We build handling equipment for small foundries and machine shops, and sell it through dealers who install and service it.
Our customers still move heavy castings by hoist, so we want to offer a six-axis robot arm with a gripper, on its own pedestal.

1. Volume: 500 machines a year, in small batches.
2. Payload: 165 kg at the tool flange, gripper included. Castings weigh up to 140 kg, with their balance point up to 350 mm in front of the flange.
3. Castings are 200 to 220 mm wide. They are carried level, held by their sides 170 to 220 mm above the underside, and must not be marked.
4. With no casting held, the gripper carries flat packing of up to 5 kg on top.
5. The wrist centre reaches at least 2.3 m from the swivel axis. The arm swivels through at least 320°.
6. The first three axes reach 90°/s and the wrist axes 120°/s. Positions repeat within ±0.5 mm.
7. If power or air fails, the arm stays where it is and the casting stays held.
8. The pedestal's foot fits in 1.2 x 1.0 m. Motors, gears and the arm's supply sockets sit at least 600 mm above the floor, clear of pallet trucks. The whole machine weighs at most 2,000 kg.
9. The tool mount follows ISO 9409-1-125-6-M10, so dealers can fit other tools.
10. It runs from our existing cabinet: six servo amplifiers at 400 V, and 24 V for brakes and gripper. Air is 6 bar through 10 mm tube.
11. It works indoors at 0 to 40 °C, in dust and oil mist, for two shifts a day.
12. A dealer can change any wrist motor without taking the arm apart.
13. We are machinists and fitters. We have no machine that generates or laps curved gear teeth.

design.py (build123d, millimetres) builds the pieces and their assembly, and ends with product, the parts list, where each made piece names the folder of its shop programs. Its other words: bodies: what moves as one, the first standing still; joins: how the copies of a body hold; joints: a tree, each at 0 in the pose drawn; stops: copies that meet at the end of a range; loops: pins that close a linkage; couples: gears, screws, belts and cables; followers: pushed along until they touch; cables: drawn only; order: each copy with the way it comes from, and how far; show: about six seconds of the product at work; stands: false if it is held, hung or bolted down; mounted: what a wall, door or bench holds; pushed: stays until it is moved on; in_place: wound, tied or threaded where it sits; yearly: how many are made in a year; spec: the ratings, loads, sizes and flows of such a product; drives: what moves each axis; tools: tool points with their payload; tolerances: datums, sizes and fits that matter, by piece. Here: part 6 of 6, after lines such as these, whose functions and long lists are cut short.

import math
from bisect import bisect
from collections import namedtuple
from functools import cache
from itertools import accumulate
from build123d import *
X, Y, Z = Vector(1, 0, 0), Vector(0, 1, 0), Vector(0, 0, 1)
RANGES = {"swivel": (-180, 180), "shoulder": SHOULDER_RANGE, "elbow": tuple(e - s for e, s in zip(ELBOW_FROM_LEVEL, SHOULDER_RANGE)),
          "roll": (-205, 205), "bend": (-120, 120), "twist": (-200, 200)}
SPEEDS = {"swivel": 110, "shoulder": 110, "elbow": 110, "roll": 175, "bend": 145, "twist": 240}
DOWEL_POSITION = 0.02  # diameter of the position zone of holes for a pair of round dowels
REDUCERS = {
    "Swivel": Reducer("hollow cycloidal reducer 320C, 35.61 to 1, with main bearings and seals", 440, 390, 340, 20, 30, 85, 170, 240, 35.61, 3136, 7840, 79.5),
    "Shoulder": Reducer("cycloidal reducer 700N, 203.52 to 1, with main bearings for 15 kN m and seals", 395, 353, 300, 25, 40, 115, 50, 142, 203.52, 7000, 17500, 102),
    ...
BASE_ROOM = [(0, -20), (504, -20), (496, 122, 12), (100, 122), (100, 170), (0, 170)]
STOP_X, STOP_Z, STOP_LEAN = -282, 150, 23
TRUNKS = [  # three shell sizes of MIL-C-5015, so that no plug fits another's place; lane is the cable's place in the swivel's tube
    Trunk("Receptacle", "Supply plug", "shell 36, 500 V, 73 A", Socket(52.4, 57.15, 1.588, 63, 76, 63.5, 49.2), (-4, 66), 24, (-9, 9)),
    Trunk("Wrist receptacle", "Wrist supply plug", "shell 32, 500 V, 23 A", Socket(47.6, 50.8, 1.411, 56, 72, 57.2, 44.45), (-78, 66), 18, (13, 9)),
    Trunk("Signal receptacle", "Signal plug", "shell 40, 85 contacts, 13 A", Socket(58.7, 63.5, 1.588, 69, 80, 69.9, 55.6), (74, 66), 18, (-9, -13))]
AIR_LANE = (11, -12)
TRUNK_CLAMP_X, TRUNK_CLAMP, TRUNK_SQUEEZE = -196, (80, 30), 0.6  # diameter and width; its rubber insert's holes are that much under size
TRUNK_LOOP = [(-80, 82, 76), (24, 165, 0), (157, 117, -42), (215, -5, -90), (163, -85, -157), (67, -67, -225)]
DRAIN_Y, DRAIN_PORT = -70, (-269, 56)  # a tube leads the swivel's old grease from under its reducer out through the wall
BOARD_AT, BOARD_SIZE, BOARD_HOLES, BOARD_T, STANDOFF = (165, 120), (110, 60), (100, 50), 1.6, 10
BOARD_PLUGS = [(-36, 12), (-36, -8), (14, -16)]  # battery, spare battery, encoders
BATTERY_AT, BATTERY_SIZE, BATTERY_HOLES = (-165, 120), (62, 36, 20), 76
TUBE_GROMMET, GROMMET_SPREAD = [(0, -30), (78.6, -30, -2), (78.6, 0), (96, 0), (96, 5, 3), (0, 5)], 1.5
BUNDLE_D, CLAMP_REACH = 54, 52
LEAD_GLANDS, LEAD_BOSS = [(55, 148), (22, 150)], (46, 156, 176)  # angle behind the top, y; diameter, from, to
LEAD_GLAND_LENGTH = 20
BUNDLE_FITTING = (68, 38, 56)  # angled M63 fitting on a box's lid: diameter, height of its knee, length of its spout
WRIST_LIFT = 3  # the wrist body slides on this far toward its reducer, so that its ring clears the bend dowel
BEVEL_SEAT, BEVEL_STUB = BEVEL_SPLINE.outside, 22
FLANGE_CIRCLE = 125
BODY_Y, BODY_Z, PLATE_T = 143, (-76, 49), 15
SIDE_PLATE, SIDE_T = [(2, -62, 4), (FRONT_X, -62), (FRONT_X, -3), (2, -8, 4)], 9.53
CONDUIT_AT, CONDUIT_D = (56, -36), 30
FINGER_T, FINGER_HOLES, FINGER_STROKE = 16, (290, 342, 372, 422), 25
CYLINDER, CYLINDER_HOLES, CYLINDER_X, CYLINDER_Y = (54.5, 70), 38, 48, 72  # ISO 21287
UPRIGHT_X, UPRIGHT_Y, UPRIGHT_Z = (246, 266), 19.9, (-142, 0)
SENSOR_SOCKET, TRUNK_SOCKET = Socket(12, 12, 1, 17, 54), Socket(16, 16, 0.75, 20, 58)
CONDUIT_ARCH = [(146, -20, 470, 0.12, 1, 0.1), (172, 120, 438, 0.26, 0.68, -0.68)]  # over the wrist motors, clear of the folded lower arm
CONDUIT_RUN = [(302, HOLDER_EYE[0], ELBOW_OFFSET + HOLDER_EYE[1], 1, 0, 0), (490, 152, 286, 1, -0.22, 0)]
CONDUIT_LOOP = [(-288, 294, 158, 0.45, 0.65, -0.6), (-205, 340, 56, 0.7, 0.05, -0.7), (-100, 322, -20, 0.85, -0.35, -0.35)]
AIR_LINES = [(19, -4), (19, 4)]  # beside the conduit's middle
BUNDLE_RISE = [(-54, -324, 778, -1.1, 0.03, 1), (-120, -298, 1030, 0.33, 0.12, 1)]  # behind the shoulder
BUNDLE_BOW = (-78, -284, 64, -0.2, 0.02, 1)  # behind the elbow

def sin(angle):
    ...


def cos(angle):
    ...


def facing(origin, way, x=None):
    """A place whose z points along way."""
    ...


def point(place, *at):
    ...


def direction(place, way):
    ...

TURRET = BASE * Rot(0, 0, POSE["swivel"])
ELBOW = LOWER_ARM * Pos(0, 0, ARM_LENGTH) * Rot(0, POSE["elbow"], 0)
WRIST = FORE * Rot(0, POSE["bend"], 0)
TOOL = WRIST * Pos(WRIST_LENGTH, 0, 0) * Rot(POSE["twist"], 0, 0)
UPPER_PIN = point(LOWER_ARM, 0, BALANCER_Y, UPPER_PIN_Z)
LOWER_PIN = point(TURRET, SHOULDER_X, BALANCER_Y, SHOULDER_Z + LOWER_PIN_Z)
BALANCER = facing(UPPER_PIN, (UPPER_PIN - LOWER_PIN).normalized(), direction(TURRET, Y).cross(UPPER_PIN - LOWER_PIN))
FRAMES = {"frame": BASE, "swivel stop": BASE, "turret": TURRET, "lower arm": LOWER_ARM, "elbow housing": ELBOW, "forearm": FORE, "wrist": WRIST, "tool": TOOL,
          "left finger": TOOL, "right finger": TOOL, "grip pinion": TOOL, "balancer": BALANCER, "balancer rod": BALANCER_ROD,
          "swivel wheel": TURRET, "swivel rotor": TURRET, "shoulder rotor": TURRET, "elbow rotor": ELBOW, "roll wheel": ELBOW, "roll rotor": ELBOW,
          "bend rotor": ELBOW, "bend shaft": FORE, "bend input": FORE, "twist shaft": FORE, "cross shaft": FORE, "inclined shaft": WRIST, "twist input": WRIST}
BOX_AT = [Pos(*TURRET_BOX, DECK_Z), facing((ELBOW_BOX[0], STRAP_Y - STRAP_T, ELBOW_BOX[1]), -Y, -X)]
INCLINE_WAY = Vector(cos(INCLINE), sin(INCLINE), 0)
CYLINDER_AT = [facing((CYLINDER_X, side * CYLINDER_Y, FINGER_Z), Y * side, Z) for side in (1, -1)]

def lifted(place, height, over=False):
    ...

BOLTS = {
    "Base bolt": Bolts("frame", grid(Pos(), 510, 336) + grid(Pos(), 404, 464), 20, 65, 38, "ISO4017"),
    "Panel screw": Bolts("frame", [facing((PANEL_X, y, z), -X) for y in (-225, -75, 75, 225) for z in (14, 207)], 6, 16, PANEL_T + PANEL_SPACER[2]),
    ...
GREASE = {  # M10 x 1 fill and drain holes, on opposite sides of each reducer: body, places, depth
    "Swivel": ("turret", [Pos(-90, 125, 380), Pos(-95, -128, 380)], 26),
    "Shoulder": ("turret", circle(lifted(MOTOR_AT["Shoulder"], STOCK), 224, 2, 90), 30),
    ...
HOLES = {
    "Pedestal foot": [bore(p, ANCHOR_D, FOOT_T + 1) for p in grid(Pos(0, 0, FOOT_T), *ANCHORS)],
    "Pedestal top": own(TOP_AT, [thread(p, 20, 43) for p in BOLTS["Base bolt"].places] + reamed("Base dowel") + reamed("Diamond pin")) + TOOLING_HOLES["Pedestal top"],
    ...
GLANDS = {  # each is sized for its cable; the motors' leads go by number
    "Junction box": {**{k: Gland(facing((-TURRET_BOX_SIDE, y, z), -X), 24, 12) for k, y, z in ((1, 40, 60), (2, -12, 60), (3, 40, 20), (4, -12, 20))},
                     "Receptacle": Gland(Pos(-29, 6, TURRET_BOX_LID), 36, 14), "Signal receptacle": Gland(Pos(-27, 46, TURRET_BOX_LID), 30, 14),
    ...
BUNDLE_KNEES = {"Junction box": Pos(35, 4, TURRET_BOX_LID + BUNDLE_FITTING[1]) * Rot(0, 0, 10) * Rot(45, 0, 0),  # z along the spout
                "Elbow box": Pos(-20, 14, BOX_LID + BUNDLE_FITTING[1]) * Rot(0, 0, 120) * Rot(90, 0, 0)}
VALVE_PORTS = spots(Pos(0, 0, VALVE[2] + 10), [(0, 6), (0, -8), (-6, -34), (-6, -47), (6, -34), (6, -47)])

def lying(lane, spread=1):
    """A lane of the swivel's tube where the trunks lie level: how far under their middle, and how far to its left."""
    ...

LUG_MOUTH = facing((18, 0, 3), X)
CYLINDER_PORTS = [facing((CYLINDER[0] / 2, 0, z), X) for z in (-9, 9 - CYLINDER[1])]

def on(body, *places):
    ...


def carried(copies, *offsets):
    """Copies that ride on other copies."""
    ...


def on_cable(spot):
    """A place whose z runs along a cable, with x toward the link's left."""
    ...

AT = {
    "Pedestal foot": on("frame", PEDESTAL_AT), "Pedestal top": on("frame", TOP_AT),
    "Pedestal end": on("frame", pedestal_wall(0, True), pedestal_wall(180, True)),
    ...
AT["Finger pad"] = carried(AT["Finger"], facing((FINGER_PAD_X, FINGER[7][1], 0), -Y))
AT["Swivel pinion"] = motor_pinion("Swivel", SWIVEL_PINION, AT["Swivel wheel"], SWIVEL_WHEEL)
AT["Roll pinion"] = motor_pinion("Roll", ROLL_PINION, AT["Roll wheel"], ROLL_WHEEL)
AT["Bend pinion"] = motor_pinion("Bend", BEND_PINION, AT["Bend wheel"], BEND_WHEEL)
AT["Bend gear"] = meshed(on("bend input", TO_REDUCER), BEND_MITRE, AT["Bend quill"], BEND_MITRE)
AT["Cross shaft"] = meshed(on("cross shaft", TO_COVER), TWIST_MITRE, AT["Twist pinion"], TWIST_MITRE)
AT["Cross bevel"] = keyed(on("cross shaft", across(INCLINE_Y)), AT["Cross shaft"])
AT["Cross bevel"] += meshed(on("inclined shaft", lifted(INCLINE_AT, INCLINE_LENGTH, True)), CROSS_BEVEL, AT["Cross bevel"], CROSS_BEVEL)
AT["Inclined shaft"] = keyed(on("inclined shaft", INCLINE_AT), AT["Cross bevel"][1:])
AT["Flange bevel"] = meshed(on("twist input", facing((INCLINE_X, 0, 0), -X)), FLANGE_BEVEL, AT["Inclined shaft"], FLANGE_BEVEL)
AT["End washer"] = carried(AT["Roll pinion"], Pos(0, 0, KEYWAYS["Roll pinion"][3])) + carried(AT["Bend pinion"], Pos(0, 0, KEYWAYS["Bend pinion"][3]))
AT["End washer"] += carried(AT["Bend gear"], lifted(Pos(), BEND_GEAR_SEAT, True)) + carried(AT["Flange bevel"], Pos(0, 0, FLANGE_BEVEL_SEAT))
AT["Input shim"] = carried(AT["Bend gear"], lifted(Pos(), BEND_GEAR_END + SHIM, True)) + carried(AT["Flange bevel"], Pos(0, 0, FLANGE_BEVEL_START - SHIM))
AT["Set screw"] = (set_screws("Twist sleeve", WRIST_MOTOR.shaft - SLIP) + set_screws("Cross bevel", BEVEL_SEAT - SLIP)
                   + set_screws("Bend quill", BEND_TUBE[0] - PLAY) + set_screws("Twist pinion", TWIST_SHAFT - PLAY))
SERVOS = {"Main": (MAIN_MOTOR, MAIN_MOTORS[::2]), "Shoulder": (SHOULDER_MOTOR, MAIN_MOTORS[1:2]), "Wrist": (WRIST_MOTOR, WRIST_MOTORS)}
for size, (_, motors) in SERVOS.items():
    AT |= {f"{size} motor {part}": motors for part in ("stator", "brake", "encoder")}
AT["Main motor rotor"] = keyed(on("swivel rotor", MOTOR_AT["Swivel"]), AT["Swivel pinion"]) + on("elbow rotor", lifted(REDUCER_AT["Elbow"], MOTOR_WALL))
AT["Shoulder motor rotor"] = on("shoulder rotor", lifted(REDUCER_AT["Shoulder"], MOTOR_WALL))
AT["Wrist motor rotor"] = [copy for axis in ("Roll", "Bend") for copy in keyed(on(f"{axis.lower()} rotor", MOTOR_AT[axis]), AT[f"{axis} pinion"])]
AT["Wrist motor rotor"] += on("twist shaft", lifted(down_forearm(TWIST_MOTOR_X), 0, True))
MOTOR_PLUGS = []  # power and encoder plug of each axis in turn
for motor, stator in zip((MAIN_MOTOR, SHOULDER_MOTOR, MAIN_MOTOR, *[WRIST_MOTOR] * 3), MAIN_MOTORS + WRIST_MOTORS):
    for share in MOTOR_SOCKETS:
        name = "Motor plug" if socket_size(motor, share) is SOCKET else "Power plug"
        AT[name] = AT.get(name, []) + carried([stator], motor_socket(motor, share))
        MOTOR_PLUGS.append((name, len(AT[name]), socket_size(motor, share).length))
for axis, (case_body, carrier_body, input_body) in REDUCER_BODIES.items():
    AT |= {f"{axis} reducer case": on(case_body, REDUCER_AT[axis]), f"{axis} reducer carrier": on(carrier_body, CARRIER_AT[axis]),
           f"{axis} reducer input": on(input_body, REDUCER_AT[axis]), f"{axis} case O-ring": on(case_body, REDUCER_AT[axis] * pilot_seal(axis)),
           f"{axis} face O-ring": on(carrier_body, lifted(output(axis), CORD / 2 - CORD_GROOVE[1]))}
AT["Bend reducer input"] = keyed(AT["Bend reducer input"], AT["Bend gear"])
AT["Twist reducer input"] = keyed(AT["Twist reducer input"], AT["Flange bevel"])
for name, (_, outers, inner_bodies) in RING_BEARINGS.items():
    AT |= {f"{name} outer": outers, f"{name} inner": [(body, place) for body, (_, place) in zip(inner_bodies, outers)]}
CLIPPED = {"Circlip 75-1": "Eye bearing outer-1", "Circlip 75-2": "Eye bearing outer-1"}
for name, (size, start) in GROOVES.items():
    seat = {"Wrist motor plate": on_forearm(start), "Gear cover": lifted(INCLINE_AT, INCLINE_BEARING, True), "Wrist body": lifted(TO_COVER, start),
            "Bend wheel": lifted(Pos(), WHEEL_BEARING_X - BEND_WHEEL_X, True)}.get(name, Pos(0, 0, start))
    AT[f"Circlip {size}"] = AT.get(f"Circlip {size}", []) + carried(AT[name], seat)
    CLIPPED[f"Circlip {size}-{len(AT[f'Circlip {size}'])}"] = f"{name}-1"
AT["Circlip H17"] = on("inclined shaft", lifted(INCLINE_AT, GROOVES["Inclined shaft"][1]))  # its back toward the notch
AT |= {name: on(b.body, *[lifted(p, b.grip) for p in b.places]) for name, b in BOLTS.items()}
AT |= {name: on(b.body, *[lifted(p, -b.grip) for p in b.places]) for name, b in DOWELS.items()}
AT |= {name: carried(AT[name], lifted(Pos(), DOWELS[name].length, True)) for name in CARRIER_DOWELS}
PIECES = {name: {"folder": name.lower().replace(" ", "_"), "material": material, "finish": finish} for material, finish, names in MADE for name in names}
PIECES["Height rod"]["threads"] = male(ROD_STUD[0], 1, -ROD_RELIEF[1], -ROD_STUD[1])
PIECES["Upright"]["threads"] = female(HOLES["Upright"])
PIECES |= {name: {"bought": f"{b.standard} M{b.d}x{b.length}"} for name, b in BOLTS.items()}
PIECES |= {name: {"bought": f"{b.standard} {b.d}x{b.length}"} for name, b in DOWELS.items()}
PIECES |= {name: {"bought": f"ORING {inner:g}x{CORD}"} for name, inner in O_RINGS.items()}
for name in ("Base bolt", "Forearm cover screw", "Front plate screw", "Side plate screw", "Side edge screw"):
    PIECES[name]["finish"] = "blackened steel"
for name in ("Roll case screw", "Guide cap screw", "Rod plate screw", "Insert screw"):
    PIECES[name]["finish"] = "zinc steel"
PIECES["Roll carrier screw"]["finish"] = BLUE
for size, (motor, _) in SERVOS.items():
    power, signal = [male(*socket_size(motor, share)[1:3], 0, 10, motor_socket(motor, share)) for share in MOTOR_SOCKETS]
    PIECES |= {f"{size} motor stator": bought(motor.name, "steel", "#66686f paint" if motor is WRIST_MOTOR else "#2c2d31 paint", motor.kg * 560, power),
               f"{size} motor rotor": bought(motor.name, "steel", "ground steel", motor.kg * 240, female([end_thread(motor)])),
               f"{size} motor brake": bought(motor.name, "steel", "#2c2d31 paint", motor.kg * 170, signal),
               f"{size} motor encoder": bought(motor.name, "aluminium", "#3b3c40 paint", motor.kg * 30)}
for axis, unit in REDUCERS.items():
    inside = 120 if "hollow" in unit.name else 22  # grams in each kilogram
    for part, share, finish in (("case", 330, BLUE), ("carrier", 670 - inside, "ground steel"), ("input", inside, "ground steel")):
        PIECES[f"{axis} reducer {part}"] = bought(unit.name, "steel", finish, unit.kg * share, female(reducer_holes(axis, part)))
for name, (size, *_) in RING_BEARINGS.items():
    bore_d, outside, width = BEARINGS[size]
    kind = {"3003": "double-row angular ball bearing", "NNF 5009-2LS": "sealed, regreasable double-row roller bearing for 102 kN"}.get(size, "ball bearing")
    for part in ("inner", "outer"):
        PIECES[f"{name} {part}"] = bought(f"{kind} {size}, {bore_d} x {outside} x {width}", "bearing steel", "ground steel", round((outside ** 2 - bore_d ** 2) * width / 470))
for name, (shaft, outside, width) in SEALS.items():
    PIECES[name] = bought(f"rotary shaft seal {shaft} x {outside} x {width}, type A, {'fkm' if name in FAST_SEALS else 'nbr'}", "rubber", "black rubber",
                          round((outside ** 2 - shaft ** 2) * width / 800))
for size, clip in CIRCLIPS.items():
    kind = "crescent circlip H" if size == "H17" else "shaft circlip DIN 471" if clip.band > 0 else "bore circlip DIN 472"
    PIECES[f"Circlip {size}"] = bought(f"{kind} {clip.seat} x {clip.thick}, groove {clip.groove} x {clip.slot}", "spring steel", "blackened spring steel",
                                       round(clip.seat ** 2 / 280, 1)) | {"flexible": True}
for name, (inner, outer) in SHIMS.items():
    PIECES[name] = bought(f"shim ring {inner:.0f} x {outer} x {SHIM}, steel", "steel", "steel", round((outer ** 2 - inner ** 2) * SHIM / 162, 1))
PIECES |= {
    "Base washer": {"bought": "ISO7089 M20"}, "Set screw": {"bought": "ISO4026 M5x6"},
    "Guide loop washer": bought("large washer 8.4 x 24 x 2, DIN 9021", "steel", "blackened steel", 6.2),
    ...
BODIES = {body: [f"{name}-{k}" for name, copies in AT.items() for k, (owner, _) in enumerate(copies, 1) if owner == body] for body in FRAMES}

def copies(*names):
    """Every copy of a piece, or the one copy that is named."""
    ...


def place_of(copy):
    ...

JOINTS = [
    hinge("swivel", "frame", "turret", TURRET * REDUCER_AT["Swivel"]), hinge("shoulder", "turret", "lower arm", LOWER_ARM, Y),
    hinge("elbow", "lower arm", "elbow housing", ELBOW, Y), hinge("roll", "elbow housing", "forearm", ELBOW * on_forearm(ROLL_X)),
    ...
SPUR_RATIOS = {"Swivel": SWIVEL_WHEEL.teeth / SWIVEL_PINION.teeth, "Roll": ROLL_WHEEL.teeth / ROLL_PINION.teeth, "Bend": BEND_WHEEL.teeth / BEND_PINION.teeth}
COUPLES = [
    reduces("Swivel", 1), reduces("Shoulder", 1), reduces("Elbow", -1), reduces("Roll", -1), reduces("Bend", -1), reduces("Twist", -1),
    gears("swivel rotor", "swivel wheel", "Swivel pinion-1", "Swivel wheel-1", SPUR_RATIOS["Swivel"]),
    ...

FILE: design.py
def drive(axis, size, number, efficiency):
    """The torque at the joint is the motor's through the gearing, and no more than the reducer bears."""
    motor, unit = SERVOS[size][0], REDUCERS[axis]
    gain = unit.ratio * SPUR_RATIOS.get(axis, 1) * efficiency
    return {"joint": axis.lower(), "by": [f"{size} motor stator-{number}", f"{size} motor rotor-{number}"], "rated": min(round(motor.rated * gain), unit.rated),
            "peak": min(round(motor.peak * gain), unit.peak), "speed": SPEEDS[axis.lower()], "brake": True}


# Spring and weight tilt the reducer's bearings with up to 7.4 kN m; the swivel's rated torque makes that 10.1, and its peak torque 14.3, of their 15 kN m.
# With the arm drawn in, the controller holds the swivel's acceleration to 200 degrees/s2, which keeps them under that rating too.
# The top speeds are for short moves: the motors give their rated torque without end only up to 1500 rpm.
# The twist motor turns with bend as well as with roll
DRIVES = [drive("Swivel", "Main", 1, 0.82), drive("Shoulder", "Shoulder", 1, 0.85), drive("Elbow", "Main", 2, 0.85), drive("Roll", "Wrist", 1, 0.85),
          drive("Bend", "Wrist", 2, 0.8) | {"with": "roll"}, drive("Twist", "Wrist", 3, 0.8) | {"with": "roll"},
          *[{"joint": f"{side} grip", "by": [f"Air cylinder-{k}", f"Piston rod-{k}"], "rated": 686, "peak": 754, "speed": 100} for k, side in ((1, "left"), (2, "right"))]]

PRESSED = {  # copy: what it is pressed into or onto
    "Tube seal-1": "Base-1", "Cable tube-1": "Turret-1", "Tube grommet": "Cable tube-1", "Pinion seal-1": "Turret-1", "Input seal-1": "Shoulder motor plate-1", "Input seal-2": "Elbow housing-1",
    "Core plug": "Lower arm-1", "Upper pin-1": "Lower arm-1", "Lower pin-1": "Balancer bracket-1",
    "Head bearing": "Balancer head-1", "Head seal": "Balancer head-1", "Eye bearing outer": "Balancer eye-1", "Hub seal-1": "Roll wheel-1",
    "Wrist pinion seal-1": "Seal carrier-1", "Wrist pinion seal-2": "Seal carrier-2", "Pilot bearing outer": "Roll reducer input-1",
    "Hub seal-2": "Wrist motor plate-1", "Roll seal": "Roll reducer input-1", "Quill seal": "Retainer-1", "Twist seal": "Bend quill-1", "Bend seal": "Wrist body-1",
    "Pinion cap": "Twist pinion-1", "Cross needle bearing": "Cross housing-1",
    "Quill bearing outer-1": "Wrist base-1", "Quill bearing outer-2": "Wrist base-1", "Wheel bearing outer": "Wrist motor plate-1",
    "Quill bearing inner-1": "Bend quill-1", "Quill bearing inner-2": "Bend quill-1", "Wheel bearing inner": "Bend wheel-1",
    "Pinion bearing outer": "Bend quill-1", "Pinion bearing inner": "Twist pinion-1", "Steady bush-1": "Twist shaft-1", "Grommet-1": "Deck plate-1",
    "Shaft bearing outer-1": "Cross housing-1", "Shaft bearing inner-1": "Cross shaft-1", "Shaft bearing outer-2": "Gear cover-1",
    "Shaft bearing inner-2": "Inclined shaft-1", "Shaft needle bearing-1": "Gear cover-1",
    "Support bearing outer-1": "Wrist body-1", "Support bearing inner-1": "Cross housing-1",
    "Bracket dowel": "Turret-1", "Steady pin-1": "Twist shaft-1",
    "Base dowel": "Pedestal top-1", "Diamond pin": "Pedestal top-1", "Stop pin": "Base-1", "Bend dowel": "Wrist base-1", "Twist dowel": "Tool flange-1",
    "Swivel dowel": "Base-1", "Shoulder dowel": "Lower arm-1", "Elbow dowel": "Lower arm-1", "Motor plate dowel": "Elbow housing-1",
    "Roll dowel": "Forearm-1", "Wrist dowel": "Forearm-1", "Gear cover dowel": "Wrist body-1", "Gripper dowel": "Tool flange-1",
    "Back plate dowel": "Back plate-1", "Back plate diamond pin": "Back plate-1", "Front plate dowel": "Front plate-1", "Front plate diamond pin": "Front plate-1",
    "Motor plate diamond pin": "Elbow housing-1", "Gear cover diamond pin": "Wrist body-1", "Gripper diamond pin": "Tool flange-1"}
JOINS = [[copy, seat, "press"] for name, seat in PRESSED.items() for copy in copies(name)]
JOINS += [[clip, seat, "snap"] for clip, seat in CLIPPED.items()]
JOINS += [["Centre tube-1", "Forearm-1", "glue"]]  # retaining compound, which also seals it
# MAG fillet welds
JOINS += [[wall, deck, "weld"] for wall in copies("Pedestal side", "Pedestal end") for deck in ("Pedestal foot-1", "Pedestal top-1")]
JOINS += [[end, side, "weld"] for end in copies("Pedestal end") for side in copies("Pedestal side")]
JOINS += [[f"Fork pocket-{k}", f"Fork web-{k}", "weld"] for k in (1, 2)]


def put(names, way=Z, travel=80):
    """One step; way is where the first copy comes from, along its own axes."""
    listed = copies(*[names] if isinstance(names, str) else names)
    return [{"put": listed, "from": direction(place_of(listed[0]), way), "travel": travel}]


def each(*names, way=Z):
    """Small parts along their own axes; those of one kind that come the same way share a step."""
    steps = {}
    for copy in copies(*names):
        name = copy.rpartition("-")[0]
        steps.setdefault((name, *(round(v, 2) + 0 for v in direction(place_of(copy), way))), []).append(copy)
    return [step for (name, *_), listed in steps.items() for step in put(listed, way, BOLTS[name].length + 15 if name in BOLTS else 30)]


def singly(*names):
    """Small parts that stand round something, one at a time."""
    return [step for copy in copies(*names) for step in each(copy)]


def group(name, steps, copy, way, travel):
    return [{"group": name, "steps": steps}, {"put": [f"@{name}"], "from": direction(place_of(copy), way), "travel": travel}]


def servo(size, number):
    return [f"{size} motor {part}-{number}" for part in ("stator", "rotor", "brake", "encoder")]


def reducer(axis):
    return put([f"{axis} reducer {part}" for part in ("case", "carrier", "input")]) + put(f"{axis} case O-ring", -Z if axis == "Bend" else Z) + put(f"{axis} face O-ring")


def bearing(name, number):
    return [f"{name} outer-{number}", f"{name} inner-{number}"]


def numbers(name, *which):
    return [f"{name}-{k}" for k in which]


def earthed(*which):
    return [step for part in ("lug", "washer", "screw") for step in put(numbers(f"Earth {part}", *which), Z, 140)]


def plugs(axis):
    owners = [owner for owner, (_, places, _) in GREASE.items() for _ in places]
    return each(*[f"Grease plug-{k}" for k, owner in enumerate(owners, 1) if owner == axis])


PEDESTAL_STEPS = put("Pedestal foot") + each("Pedestal side", "Pedestal end") + put("Pedestal top") + each("Base dowel", "Diamond pin")
SWIVEL_STEPS = (
    group("swivel", put("Turret")
          + group("swivel gear", reducer("Swivel") + put("Swivel wheel") + each("Swivel wheel screw"), "Turret-1", -Z, 150) + each("Swivel case screw")
          + group("base", put("Base") + put("Tube seal", Z, 130) + put("Swivel dowel", Z, 130) + put("Drain fitting", Z, 140) + each("Drain port")
                  + put("Trunk clamp", Z, 130) + put("Trunk clamp screw", Z, 150) + earthed(1, 2) + put("Swivel stop", Y, 160) + put("Stop pin", Z, 190), "Base-1", -Z, 150) + each("Swivel carrier screw"), "Base-1", Z, 100)
    + singly("Base washer", "Base bolt") + each("Pinion seal", way=-Z) + put("Cable tube", Z, 280) + plugs("Swivel") + each("Buffer", "Window plug-2")
    + group("swivel motor", put(servo("Main", 1)) + put("Swivel pinion") + each("Swivel pinion screw"), "Turret-1", Z, 150) + each("Swivel motor screw")
    + put("Panel gasket", -Z) + each("Panel spacer")
    + group("panel", put("Connector panel") + each(*[trunk.receptacle for trunk in TRUNKS], "Receptacle screw", "Air inlet")
            + each("Standoff", "Backup board", "Board screw", "Battery", "Battery screw") + earthed(3), "Connector panel-1", -Z, 80) + each("Panel screw"))
SHOULDER_STEPS = (
    group("shoulder gear", reducer("Shoulder"), "Turret-1", Y, 220)
    + group("shoulder plate", put("Shoulder motor plate") + each("Input seal-1", way=-Z) + plugs("Shoulder"), "Turret-1", Y, 120)
    + each("Shoulder case screw") + put(servo("Shoulder", 1), Z, 120) + each("Shoulder motor screw", "Shoulder input screw")
    + group("lower arm", put("Lower arm") + each("Core plug") + plugs("Arm") + each("Shoulder dowel", "Elbow dowel"), "Turret-1", -Y, 400)
    + each("Shoulder carrier screw", "Hub cover", "Hub cover screw"))
ELBOW_STEPS = (
    group("elbow", put("Elbow housing") + put("Input seal-2", -Z, 220) + plugs("Elbow") + plugs("Elbow drain") + plugs("Roll") + each("Motor plate dowel", "Motor plate diamond pin")
          + group("elbow gear", reducer("Elbow"), "Elbow housing-1", -Y, 200) + each("Elbow case screw")
          + put(servo("Main", 2), Z, 300) + each("Elbow motor screw", "Elbow input screw")
          + [{"put": ["Power plug-3"], "path": [direction(place_of("Power plug-3"), Z) * 25, direction(ELBOW, Y) * 200]}]
          + each("Motor plug-3", "Power gland", "Encoder gland") + put("Elbow cover") + each("Elbow cover screw"), "Elbow housing-1", Y, 250) + each("Elbow carrier screw"))
FOREARM_STEPS = (
    group("roll gear", reducer("Roll") + put("Roll wheel") + put(bearing("Pilot bearing", 1)) + each("Roll wheel screw", "Hub seal-1", "Roll seal"), "Elbow housing-1", X, 130) + put("Roll ring") + each("Roll case screw")
    + group("forearm", put("Forearm") + each("Roll dowel") + each("Centre tube", way=-Z) + each("Wrist dowel"), "Forearm-1", Z, 60)
    + put("Half ring-1", Y, 90) + put("Half ring-2", Y, 90) + singly("Roll carrier screw")
    + put("Forearm cover", X) + each("Forearm cover screw", "Guide loop", "Guide loop washer", "Guide loop screw"))
QUILL_STEPS = (  # both long shafts are made fast in their gears on the bench
    put("Bend quill") + put(bearing("Quill bearing", 1), Z, 110) + put("Quill spacer", Z, 100) + put(bearing("Quill bearing", 2)) + put("Circlip 45-2") + put("Twist seal")
    + group("twist pinion", put("Twist pinion") + put("Pinion cap", -Z) + put("Pinion needle bearing")
            + group("twist shaft", put("Twist shaft") + put("Steady bush", Z, 500) + each("Steady pin"), "Twist pinion-1", Z, 60) + each("Set screw-6")
            + put("Pinion spacer", Z, 930) + put(bearing("Pinion bearing", 1), Z, 930) + put("Circlip 25", Z, 930), "Bend quill-1", -Z, 960)
    + put("Bend tube", -Z, 860) + each("Set screw-5"))
GEAR_COVER_STEPS = (  # the bearing and its circlip go in before the shaft
    put("Gear cover") + put("Shaft needle bearing", -Z, 100) + put(bearing("Shaft bearing", 2), -Z) + put("Circlip 35-2")
    + put("Inclined shaft", -Z, 130) + put("Circlip H17", Y, 40)
    + [{"put": ["Cross bevel-2"], "path": [direction(WRIST, -INCLINE_WAY) * (BEVEL_STUB + 0.5), direction(WRIST, -X) * 25, direction(WRIST, Y) * 130]}]
    + each("Set screw-4", "Window plug-1"))
WRIST_STEPS = (
    group("wrist base", put("Wrist base") + put("Bend dowel") + plugs("Bend") + group("quill", QUILL_STEPS, "Bend quill-1", Z, 210)
          + put("Retainer shim", Z, 830) + group("retainer", put("Retainer") + put("Quill seal"), "Retainer-1", Z, 830) + singly("Retainer screw"), "Wrist base-1", X, 780)
    + singly("Wrist screw") + [{"group": "wrist body", "steps": put("Wrist body") + put("Bend seal")},
                               {"put": ["@wrist body"], "path": [direction(WRIST, Y) * WRIST_LIFT, direction(WRIST, X) * 260]}]
    + group("bend gear", reducer("Bend") + put("Input shim-1") + put("Bend gear", -Z) + each("End washer-3", "Bend bevel screw"), "Wrist body-1", Y, 120)
    + each("Bend carrier screw", "Bend case screw")
    + put("Reducer cover") + each("Reducer cover screw") + plugs("Bend drain")
    + group("cross shaft", put("Cross housing") + put("Cross needle bearing", -Z) + put(bearing("Shaft bearing", 1)) + put("Circlip 35-1")
            + group("cross mitre", put("Cross shaft") + put("Shaft shim"), "Cross shaft-1", -Z, 90) + put("Circlip 17")
            + put("Bevel shim") + put("Cross bevel-1", -Z) + each("Set screw-3"), "Wrist body-1", -Y, 120)
    + put(bearing("Support bearing", 1)) + put("Circlip 90") + each("Cross housing screw", "Gear cover dowel", "Gear cover diamond pin")
    + group("twist gear", reducer("Twist") + put("Input shim-2") + put("Flange bevel") + each("End washer-4", "Twist bevel screw"), "Wrist body-1", X, 100) + each("Twist case screw")
    + group("gear cover", GEAR_COVER_STEPS, "Wrist body-1", -Y, 110)
    + each("Gear cover screw") + plugs("Twist") + group("flange", put("Tool flange") + put("Twist dowel") + plugs("Twist drain"), "Tool flange-1", Z, 80)
    + each("Twist carrier screw", "Gripper dowel", "Gripper diamond pin"))
WRIST_DRIVE_STEPS = (  # the splines find their grooves as the wrist is rocked; each motor goes on and comes off by itself
    group("wrist drive", put("Wrist motor plate") + put(bearing("Wheel bearing", 1)) + put("Circlip 68") + put("Bend wheel") + put("Circlip 45-1")
          + each("Hub seal-2", way=-Z), "Elbow housing-1", -X, 100) + singly("Motor plate screw")
    + [step for k, axis in ((1, "Roll"), (2, "Bend")) for step in group(
        f"{axis.lower()} motor", put(f"Seal carrier-{k}") + put(f"Wrist pinion seal-{k}", -Z) + put(f"Carrier O-ring-{k}", -Z) + put(servo("Wrist", k)) + put(f"{axis} pinion")
        + each(f"End washer-{k}", f"{axis} pinion screw"), "Elbow housing-1", -X, 90)] + each("Roll motor screw", "Bend motor screw", "Plate corner screw")
    + group("twist drive", put(servo("Wrist", 3)) + put("Twist sleeve") + each(*numbers("Set screw", 1, 2)), "Elbow housing-1", -X, 90) + singly("Twist motor screw"))
BALANCER_STEPS = (  # the gas spring is pinned empty, and filled in place
    group("bracket", put("Balancer bracket") + put("Lower pin", -Z, 130), "Turret-1", -Y, 250) + put("Bracket dowel-1", Z, 130) + put("Bracket dowel-2", Z, 130)
    + singly("Bracket screw") + put("Upper pin", Z, 100) + put("Upper pin screw", Z, 220) + put("Thrust ring-1", Z, 130)
    + group("balancer", put(["Gas spring cylinder-1", "Gas spring rod-1"]) + put("Balancer head") + singly("Balancer head screw") + put("Balancer eye", -Z)
            + put("Head bearing-1", -Z) + put("Head bearing-2", -Z) + each("Head seal", way=-Z) + each("Head cover", "Head cover screw")
            + put(bearing("Eye bearing", 1)) + each("Circlip 75", "Pivot nipple"), "Turret-1", -Y, 160)
    + each("Keeper", "Keeper screw", "Thrust ring-2")
    + group("arm clamp", put("Harness strap") + each("Harness clamp-1", "Arm clamp screw"), "Turret-1", -Y, 60) + each("Harness strap screw"))
DRESS_STEPS = (
    singly(*numbers("Power plug", 1, 2), *numbers("Motor plug", 1, 2, *range(4, 10))) + put("Tube grommet") + put("Junction box") + each("Turret box screw")
    + each("Box strap", "Box strap screw") + put("Elbow box") + each("Elbow box screw", "Conduit holder", "Holder screw") + each("Fork ear", way=Y)
    + each("Fork ear screw") + [step for k in (1, 2) for step in group(f"fork {k}", put(f"Fork web-{k}") + put(f"Fork pocket-{k}", Y), "Turret-1", Y, 250)]
    + each("Fork web bolt", *[trunk.plug for trunk in TRUNKS]))
FINGER_STEPS = [put(f"Finger-{k}") + each(f"Rack-{k}", f"{side} rack screw", f"Finger pad-{k}") for k, side in ((1, "Left"), (2, "Right"))]
HAND_STEPS = (
    put("Deck plate")
    + [step for k in (1, 2) for step in group(f"cylinder {k}", put(f"Cylinder mount-{k}") + put([f"Air cylinder-{k}", f"Piston rod-{k}"], -Z)
                                              + each(*numbers("Cylinder screw", *range(4 * k - 3, 4 * k + 1))), "Deck plate-1", Z, 90)]
    + each("Mount screw", "Grommet", "Rail", "Rail screw") + put("Carriage-1", Y, 100) + put("Carriage-2", -Y, 100)
    + group("right finger", FINGER_STEPS[1], "Deck plate-1", Z, 80)
    + group("post", put("Post") + each("Grip pinion") + put("Grip pinion screw", Z, 55), "Deck plate-1", Z, 80) + each("Post screw")
    + group("left finger", FINGER_STEPS[0], "Deck plate-1", Z, 80) + each("Left finger screw", "Right finger screw", "Left rod screw", "Right rod screw")
    + group("front", put("Front plate", X) + each("Front plate dowel", "Front plate diamond pin"), "Deck plate-1", X, 280)
    + group("floor", put("Floor plate") + each("Valve", "Valve screw"), "Deck plate-1", -X, 200) + each("Front plate screw") + put("Guide block", X, 260) + each("Guide screw")
    + group("lower jaw", put("Upright") + put("Lower jaw", -Z) + each("Jaw screw", "Tip insert", "Insert screw", "Jaw pad", "Rod plate", "Rod plate screw", "Height rod"), "Upright-1", X, 120)
    + each("Upright screw") + put("Guide cap", Z, 110)
    + each("Guide cap screw", "Riser", "Riser screw", "Distributor", "Distributor screw", "Sensor plug", "Trunk plug", "Tray", "Tray screw", "Tray pad"))
GRIPPER_STEPS = (  # the back plate stays on the flange as an adapter; the hand is built on the bench, and goes on and off its dowels as one
    put("Back plate", X) + each("Gripper screw", "Back plate dowel", "Back plate diamond pin") + group("hand", HAND_STEPS, "Back plate-1", X, 60) + singly("Back plate screw")
    + put("Side plate", -Z) + each("Side plate screw", "Side edge screw", "Conduit gland"))
JOINS += [[pad, "Tray-1", "glue"] for pad in copies("Tray pad")] + [["Jaw pad-1", "Lower jaw-1", "glue"]] + [[f"Finger pad-{k}", f"Finger-{k}", "glue"] for k in (1, 2)]


def via(body, *points):
    """Points of a cable on a link: (x, y, z), each with the way that the cable runs there."""
    return [[body, point(FRAMES[body], p[:3]), direction(FRAMES[body], Vector(p[3:]).normalized())] for p in points]


def mouth(copy, place, arriving=False):
    name, _, number = copy.rpartition("-")
    body, at = AT[name][int(number) - 1]
    return [[body, (at * place).position, direction(at * place, -Z if arriving else Z)]]


def gland(box, name, arriving=False):
    entry = GLANDS[box][name]
    return mouth(f"{box}-1", lifted(entry.place, entry.length), arriving)


def spout(box, arriving=False):
    return mouth(f"{box}-1", lifted(BUNDLE_KNEES[box], BUNDLE_FITTING[2]), arriving)


def plug(name, number, length, arriving=True):
    return mouth(f"{name}-{number}", Pos(0, 0, length), arriving)


def cable(d, finish, *stretches):
    return {"d": d, "finish": finish, "through": sum(stretches, [])}


def motor_lead(number, *points, entry=None):
    d = 7 if number % 2 == 0 else 12 if number < 7 else 9
    box, body = ("Junction box", "turret") if number < 5 else ("Elbow box", "elbow housing")
    wall = plug(entry, 1, LEAD_GLAND_LENGTH) + plug(entry, 1, LEAD_BOSS[1] - LEAD_BOSS[2]) if entry else []
    return cable(d, "black rubber", gland(box, number), via(body, *points), wall, plug(*MOTOR_PLUGS[number - 1]))


def through_swivel(lane):
    """Through the clamp in the base, round the slack loop, up the tube and through its grommet."""
    def level(x, y, heading, spread=1):
        under, left = lying(lane, spread)
        return x - left * sin(heading), y + left * cos(heading), BASE_ROOM[2][1] - CLAMP_REACH - under, cos(heading), sin(heading), 0
    clamp = [level(TRUNK_CLAMP_X + side * TRUNK_CLAMP[1] / 2, 0, 0, GROMMET_SPREAD) for side in (-1, 1)]
    return (via("frame", *clamp, *[level(*station) for station in TRUNK_LOOP], (*lane, 170, 0, 0, 1))
            + via("turret", *[(lane[0] * GROMMET_SPREAD, lane[1] * GROMMET_SPREAD, z, 0, 0, 1) for z in (356, 396)]))


def trunk_line(trunk):
    start, end = Vector(trunk.lane) * GROMMET_SPREAD, point(BOX_AT[0], GLANDS["Junction box"][trunk.receptacle].place.position)
    arch = ((start.X + end.X) / 2, (start.Y + end.Y) / 2, 494 + (start.Y - end.Y) / 2, end.X - start.X, end.Y - start.Y, 0)
    return cable(trunk.d, "black rubber", mouth(f"{trunk.receptacle}-1", lifted(Pos(), -20, True)), through_swivel(trunk.lane),
                 via("turret", (start.X, start.Y, 490, 0, 0, 1), arch), gland("Junction box", trunk.receptacle, True))


AIR, EARTH = "#3d9be0 plastic", "#8fb01e rubber"
GUIDED = facing((-80, 40, 44), Vector(-0.25, 1, 0.1).normalized(), Vector(-1, -0.25, 0))  # where the conduit slides in the guide loop


def beside_conduit(u=0, v=0):
    """From the elbow's box over the motors, through the holder and the forearm's loop, to the slack beside the wrist."""
    places = on("elbow housing", *map(on_cable, CONDUIT_RUN)) + carried(AT["Guide loop"], GUIDED) + on("tool", *map(on_cable, CONDUIT_LOOP))
    shifts = [Pos(1.3 * u, v), *[Pos(u, v)] * 5]  # the tubes pass outside the holder
    return (via("elbow housing", *[(x + 1.3 * u + v, y + 0.3 * u * k, z + 0.7 * u + v, *way) for k, (x, y, z, *way) in enumerate(CONDUIT_ARCH)])
            + [[body, (place * shift).position, direction(place, Z)] for (body, place), shift in zip(places, shifts)])


def air_line(k):
    """Working air and pilot air, tied along the conduit."""
    return cable(8, AIR, gland("Elbow box", f"air {k}"), beside_conduit(*AIR_LINES[k]),
                 via("tool", (60, 262, 9 * k - 16, 0.65, -0.7, 0.2), (98, 145, 9 * k + 8, 0, -1, 0)), mouth("Valve-1", VALVE_PORTS[k], True))


def cylinder_line(k):
    """From the valve round the gripper's right side to one port of a cylinder."""
    x, port = 40 + 7 * k, lifted(CYLINDER_PORTS[k % 2], 14)
    y = (CYLINDER_AT[k // 2] * port).position.Y
    return cable(6, AIR, mouth("Valve-1", VALVE_PORTS[2 + k]),
                 via("tool", (x + 20, -126, 2, -0.3, -1, 0.2), (x, -178, 58, 0, -0.5, 1), (x, -240, 110, 0, -1, 0.1), (x, -312, 146, 0, 0, 1), (x, -250, 180, 0, 1, 0), (x, y - 42, 168, 0, 1, -0.1)),
                 mouth(f"Air cylinder-{k // 2 + 1}", port, True))


def sensor_lead(number, *points):
    return cable(4.5, "#2c2d31 rubber", plug("Sensor plug", number, 54, False), via("tool", *points))

# Supply, all from the cabinet, whose two-channel stop circuit opens the main contactor and the brake rail:
#   motor power: three-phase 400 V from six fused servo amplifiers
#     axes 1 and 3, 16.5 A (41 A for 3 s), and axis 2, 26 A (65 A): shell 36 receptacle, 24 mm trunk and 12 mm leads with cores of 4 mm2, shell 24 plugs
#     axes 4 to 6, 5.4 A (14 A): shell 32 receptacle, 18 mm trunk with cores of 1.5 mm2, M23 plugs
#   protective earth: in both power trunks; 6 mm2 to a screw of its own in the base, 6 mm2 from a second one to the panel, and by a core of each power lead to the motors' frames
#   brakes: 24 V DC, 1 A each, from the brake board, in the power trunks and the motors' power leads
#   encoders: 5 V, 0.2 A each, and serial data; 3.6 V standby from the battery through the backup board; shell 40 receptacle, signal trunk
#   gripper: 24 V DC, 2 A from the I/O board; black hose, conduit and a 12-core lead to the distributor, of which the supply takes two cores,
#     the cylinders' sensors four and the valve one; air at 6 bar by the inlet and the blue tubes; without current or air the valve holds the fingers shut
# The harness is one piece. Its trunks are loose braided sleeves round single torsion-rated cores and screened pairs of 6 mm at most, which run unbroken from the
# receptacles to the motors' plugs. The turret's box sorts them, power and encoders on either side of a partition, into the leads of motors 1 and 2 and the grey bundle;
# the elbow's box sorts that into the leads of motors 3 to 6. Only earth and the gripper's twelve cores have terminals.
# The grey bundle is a loose cloth sleeve round single leads of 12 mm at most. It is clamped once, and bows out behind the shoulder and the elbow for their whole ranges.
# The black hose hangs to the floor, where its slack lies for the swivel, and goes on to the cabinet; that stretch is listed on the frame
CABLES = [
    *[cable(trunk.d + 2, "#2c3320 rubber", plug(trunk.plug, 1, trunk.size.length, False),
            via("frame", (-690, y + 30, -140, 0, 0.3, -1), (-660 - y / 2, y + 370, -620, 0.1, 0.7, -0.7), (-480, y + 500, -706, 1, 0.1, 0))) for trunk, y in zip(TRUNKS, (0, -30, 30))],
    *map(trunk_line, TRUNKS),
    cable(10, "white plastic", plug("Drain fitting", 1, 22, False), via("frame", (0, -116, DRAIN_PORT[1], 0, -1, 0)), plug("Drain port", 1, -9, False)),
    cable(5, EARTH, mouth("Receptacle-1", lifted(Pos(-19, 0), -20, True)), via("frame", (-340, -44, 94, 1, -0.5, 0), (-258, -80, 94, 1, -0.2, 0.2)), mouth("Earth lug-1", LUG_MOUTH, True)),
    cable(5, EARTH, mouth("Earth lug-3", LUG_MOUTH), via("frame", (-396, -124, 44, 0.7, 0.7, 0), (-320, -90, 44, 1, 0, 0), (-246, -90, 60, 1, -0.2, 0.6)), mouth("Earth lug-2", LUG_MOUTH, True)),
    cable(10, AIR, mouth("Air inlet-1", lifted(Pos(), -9, True)), via("frame", (-310, 0, 94, 1, 0, 0)), through_swivel(AIR_LANE),
          gland("Junction box", "air", True)),
    *[cable(2, finish, mouth("Battery-1", Pos(pole, 0, BATTERY_SIZE[2])), via("frame", (-352 - pole, -20, 160, 0, 1, 0)),
            mouth("Backup board-1", Pos(*BOARD_PLUGS[0], BOARD_T) * Pos(-pole, 0), True)) for finish, pole in (("red rubber", 1.25), ("black rubber", -1.25))],
    cable(5, "grey rubber", mouth("Backup board-1", Pos(*BOARD_PLUGS[2], BOARD_T)), via("frame", (-365, 125, 105, 0, -1, -0.3)), mouth("Signal receptacle-1", lifted(Pos(20, 0), -20, True), True)),
    cable(BUNDLE_D, "#8e8e94 fabric", spout("Junction box"), via("turret", *BUNDLE_RISE), via("lower arm", (-220, -276, 560, 0.86, 0.03, 0.5)),
          mouth("Harness clamp-1", facing((0, 0, CLAMP_REACH), Y)), via("lower arm", (-40, -284, 1050, -0.3, 0, 1)), via("elbow housing", BUNDLE_BOW), spout("Elbow box", True)),
    cable(26, "black rubber", via("frame", (-600, -560, -706, 1, 0, 0), (-200, -900, -706, 0, -1, 0), (50, -1200, -706, 1, 0, 0), (310, -900, -706, 0, 1, 0), (304, -620, -706, 0, 1, 0),
                                  (298, -456, -540, 0, 0.15, 1), (291, -398, -200, 0, 0.1, 1), (306, -345, 60, 0, 0.3, 1)),
          via("turret", (237, -310, 544, 0.1, -0.05, 1)), via("lower arm", (20, -314, 552, 0, 0, 1), (20, -324, 860, 0, 0, 1), (-20, -334, 1080, -0.15, 0, 1)),
          via("elbow housing", (-12, -304, 110, 0.3, 0.4, 0.86)), gland("Elbow box", "hose", True)),
    cable(CONDUIT_D, "black plastic", gland("Elbow box", "conduit"), beside_conduit(), plug("Conduit gland", 1, 46)),
    motor_lead(1), motor_lead(2),
    motor_lead(3, (-310, -60, 410, -0.3, 1, 0.1), (-260, 250, 520, 0.6, 0.7, 0.3), (-30, 346, 690, 0.7, 0.2, 0.7), (108, 376, 780, 1, 0.2, 0)),
    motor_lead(4, (-330, -70, 410, -0.3, 1, 0.1), (-275, 262, 530, 0.6, 0.7, 0.3), (-36, 372, 690, 0.7, 0.35, 0.6), (122, 444, 764, 1, 0.45, 0)),
    motor_lead(5, (36, -160, 418, 0.2, 1, 0), (88, -30, 428, 0.1, 1, 0), (56, 100, 414, -0.5, 0.75, -0.45), (-60, 150, 290, -0.8, 0, -0.5), (-186, 148, 180, -0.3, 0, -1), entry="Power gland"),
    motor_lead(6, (52, -144, 419, 0.3, 1, 0), (98, -30, 422, 0.1, 1, 0), (54, 94, 400, -0.5, 0.7, -0.5), (-60, 134, 264, -0.7, 0.2, -0.7), entry="Encoder gland"),
    motor_lead(7, (46, -170, 448, 0.2, 1, -0.2), (104, -30, 438, 0.25, 1, 0), (136, 96, 464, 0.5, 0.85, 0.1)),
    motor_lead(8, (52, -144, 452, 0.3, 1, -0.1), (114, -30, 428, 0.1, 1, -0.1), (114, 96, 448, 0, 1, 0.2)),
    motor_lead(9, (164, -178, 296, -0.3, 0.2, -1), (152, -152, 274, -0.2, 1, 0)), motor_lead(10, (124, -178, 296, -0.4, 0.2, -1), (108, -152, 276, -0.3, 1, 0)),
    motor_lead(11, (186, -170, 200, -0.2, 0.5, -1), (162, -98, 160, -0.3, 1, 0)),
    motor_lead(12, (156, -176, 204, -0.2, 0.5, -1), (122, -94, 166, -0.5, 1, 0)),
    *map(air_line, range(2)), *map(cylinder_line, range(4)),
    *[sensor_lead(number, (122, 148, z, -1, 0, -0.3), (96, 105, z - 18, 0, -1, -0.3), (94, y + 24, 110, 0, -1, -0.2), (CYLINDER_X + CYLINDER[0] / 2, y, 104, -1, 0, 0))
      for number, y, z in ((1, -52, 164), (4, -27, 158), (2, 27, 144), (5, 52, 138))],
    sensor_lead(3, (150, 136, 118, 0.3, 0, -1), (158, 80, 104, 0, -1, -0.1), (161, 50, 50, 0, 0, -1), (161, 50, 26, 0, 0, -1), (130, 34, 2, -1, -0.4, -0.1), (100, 20, -21, 0, 0, -1)),
    cable(7, "#2c2d31 rubber", plug("Trunk plug", 1, TRUNK_SOCKET.length, False),
          via("tool", (206, 148, 120, 1, 0, -0.4), (228, 114, 108, -0.2, -1, -0.1), (182, 62, 96, -0.6, -0.6, -0.5), (168, 50, 52, 0, 0, -1), (168, 50, 24, 0, 0, -1), (110, 80, -25, -1, 0.6, -0.3),
              *[(CONDUIT_AT[0], y, CONDUIT_AT[1], 0, 1, 0) for y in (BODY_Y, BODY_Y + SIDE_T + 46)])),
]

# Both of the bracket's dowels carry thrust and so are round: each pair of holes is reamed in one set-up, to close positions.
TOLERANCES = {piece: {"features": [{"at": hole.at - hole.way * hole.depth / 2, "d": hole.d, "size": "H7", "position": DOWEL_POSITION} for hole in HOLES[piece] if hole.kind == "ream"]}
              for piece in ("Turret", "Balancer bracket")}

product = {
    "name": "Six-axis 165 kg handling robot on a pedestal, with gripper",
    "yearly": 500,
    "pieces": PIECES,
    "bodies": BODIES,
    "joins": JOINS,
    "tolerances": TOLERANCES,
    "joints": JOINTS,
    "loops": [{"between": ["balancer rod", "turret"], "at": LOWER_PIN, "axis": direction(TURRET, Y)}],
    "couples": COUPLES,
    "stops": [{"joint": f"{side} grip", "at": end, "between": [f"Piston rod-{k}", f"Air cylinder-{k}"]} for k, side in ((1, "left"), (2, "right")) for end in (0, FINGER_STROKE)]
    + [{"joint": "swivel stop", "at": end, "between": ["Swivel stop-1", "Base-1"]} for end in (-2 * STOP_LEAN, 0)],
    "followers": [{"joint": "swivel stop", "between": ["Swivel stop-1", "Turret-1"], "pushed": True}],
    "drives": DRIVES,
    "tools": [{"on": "Tool flange-1", "at": TOOL.position, "payload_kg": 165}],
    "cables": CABLES,
    "order": PEDESTAL_STEPS + SWIVEL_STEPS + SHOULDER_STEPS + ELBOW_STEPS + FOREARM_STEPS + WRIST_STEPS + WRIST_DRIVE_STEPS + BALANCER_STEPS + DRESS_STEPS + GRIPPER_STEPS
    + [{"put": copies("Cable tie", "Sleeve band"), "in_place": "tied"}],
    "show": [{"move": {"swivel": -20, "shoulder": 30, "elbow": -20, "roll": -24, "bend": -2, "twist": 16}, "seconds": 1.2},
             {"move": {"left grip": FINGER_STROKE}, "seconds": 0.5},
             {"move": {"shoulder": -10, "elbow": -25, "roll": -46, "bend": 44, "twist": 25}, "seconds": 1.2},
             {"move": {"swivel": 70, "shoulder": 25, "elbow": -25, "roll": -70, "bend": 7, "twist": 39}, "seconds": 1.6},
             {"move": {"left grip": 0}, "seconds": 0.5},
             {"move": dict.fromkeys(RANGES, 0), "seconds": 1.4}],
    "stands": False,
    "mounted": ["Pedestal foot-1"],
    "spec": {"grams": 1_100_000 + 480_000 + 20_000,
             "mates": [["Tool flange-1", f"PCD {FLANGE_CIRCLE}"]],
             "loads": [{"on": "Upper pin-1", "newtons": 52000, "way": direction(BALANCER, Z), "at": UPPER_PIN},
                       {"on": "Lower pin-1", "newtons": 52000, "way": direction(BALANCER, -Z), "at": LOWER_PIN},
                       {"on": "Lower jaw-1", "newtons": 1400, "way": -Z, "at": point(TOOL, 400, 0, UPRIGHT_Z[0])}],  # the payload less the gripper
             "flows": [{"of": "air", "bar": 6, "in": point(place_of("Air inlet-1"), 0, 0, 20), "out": point(place_of("Air cylinder-1") * CYLINDER_PORTS[0], 0, 0, 7), "bore": 4}]},
}
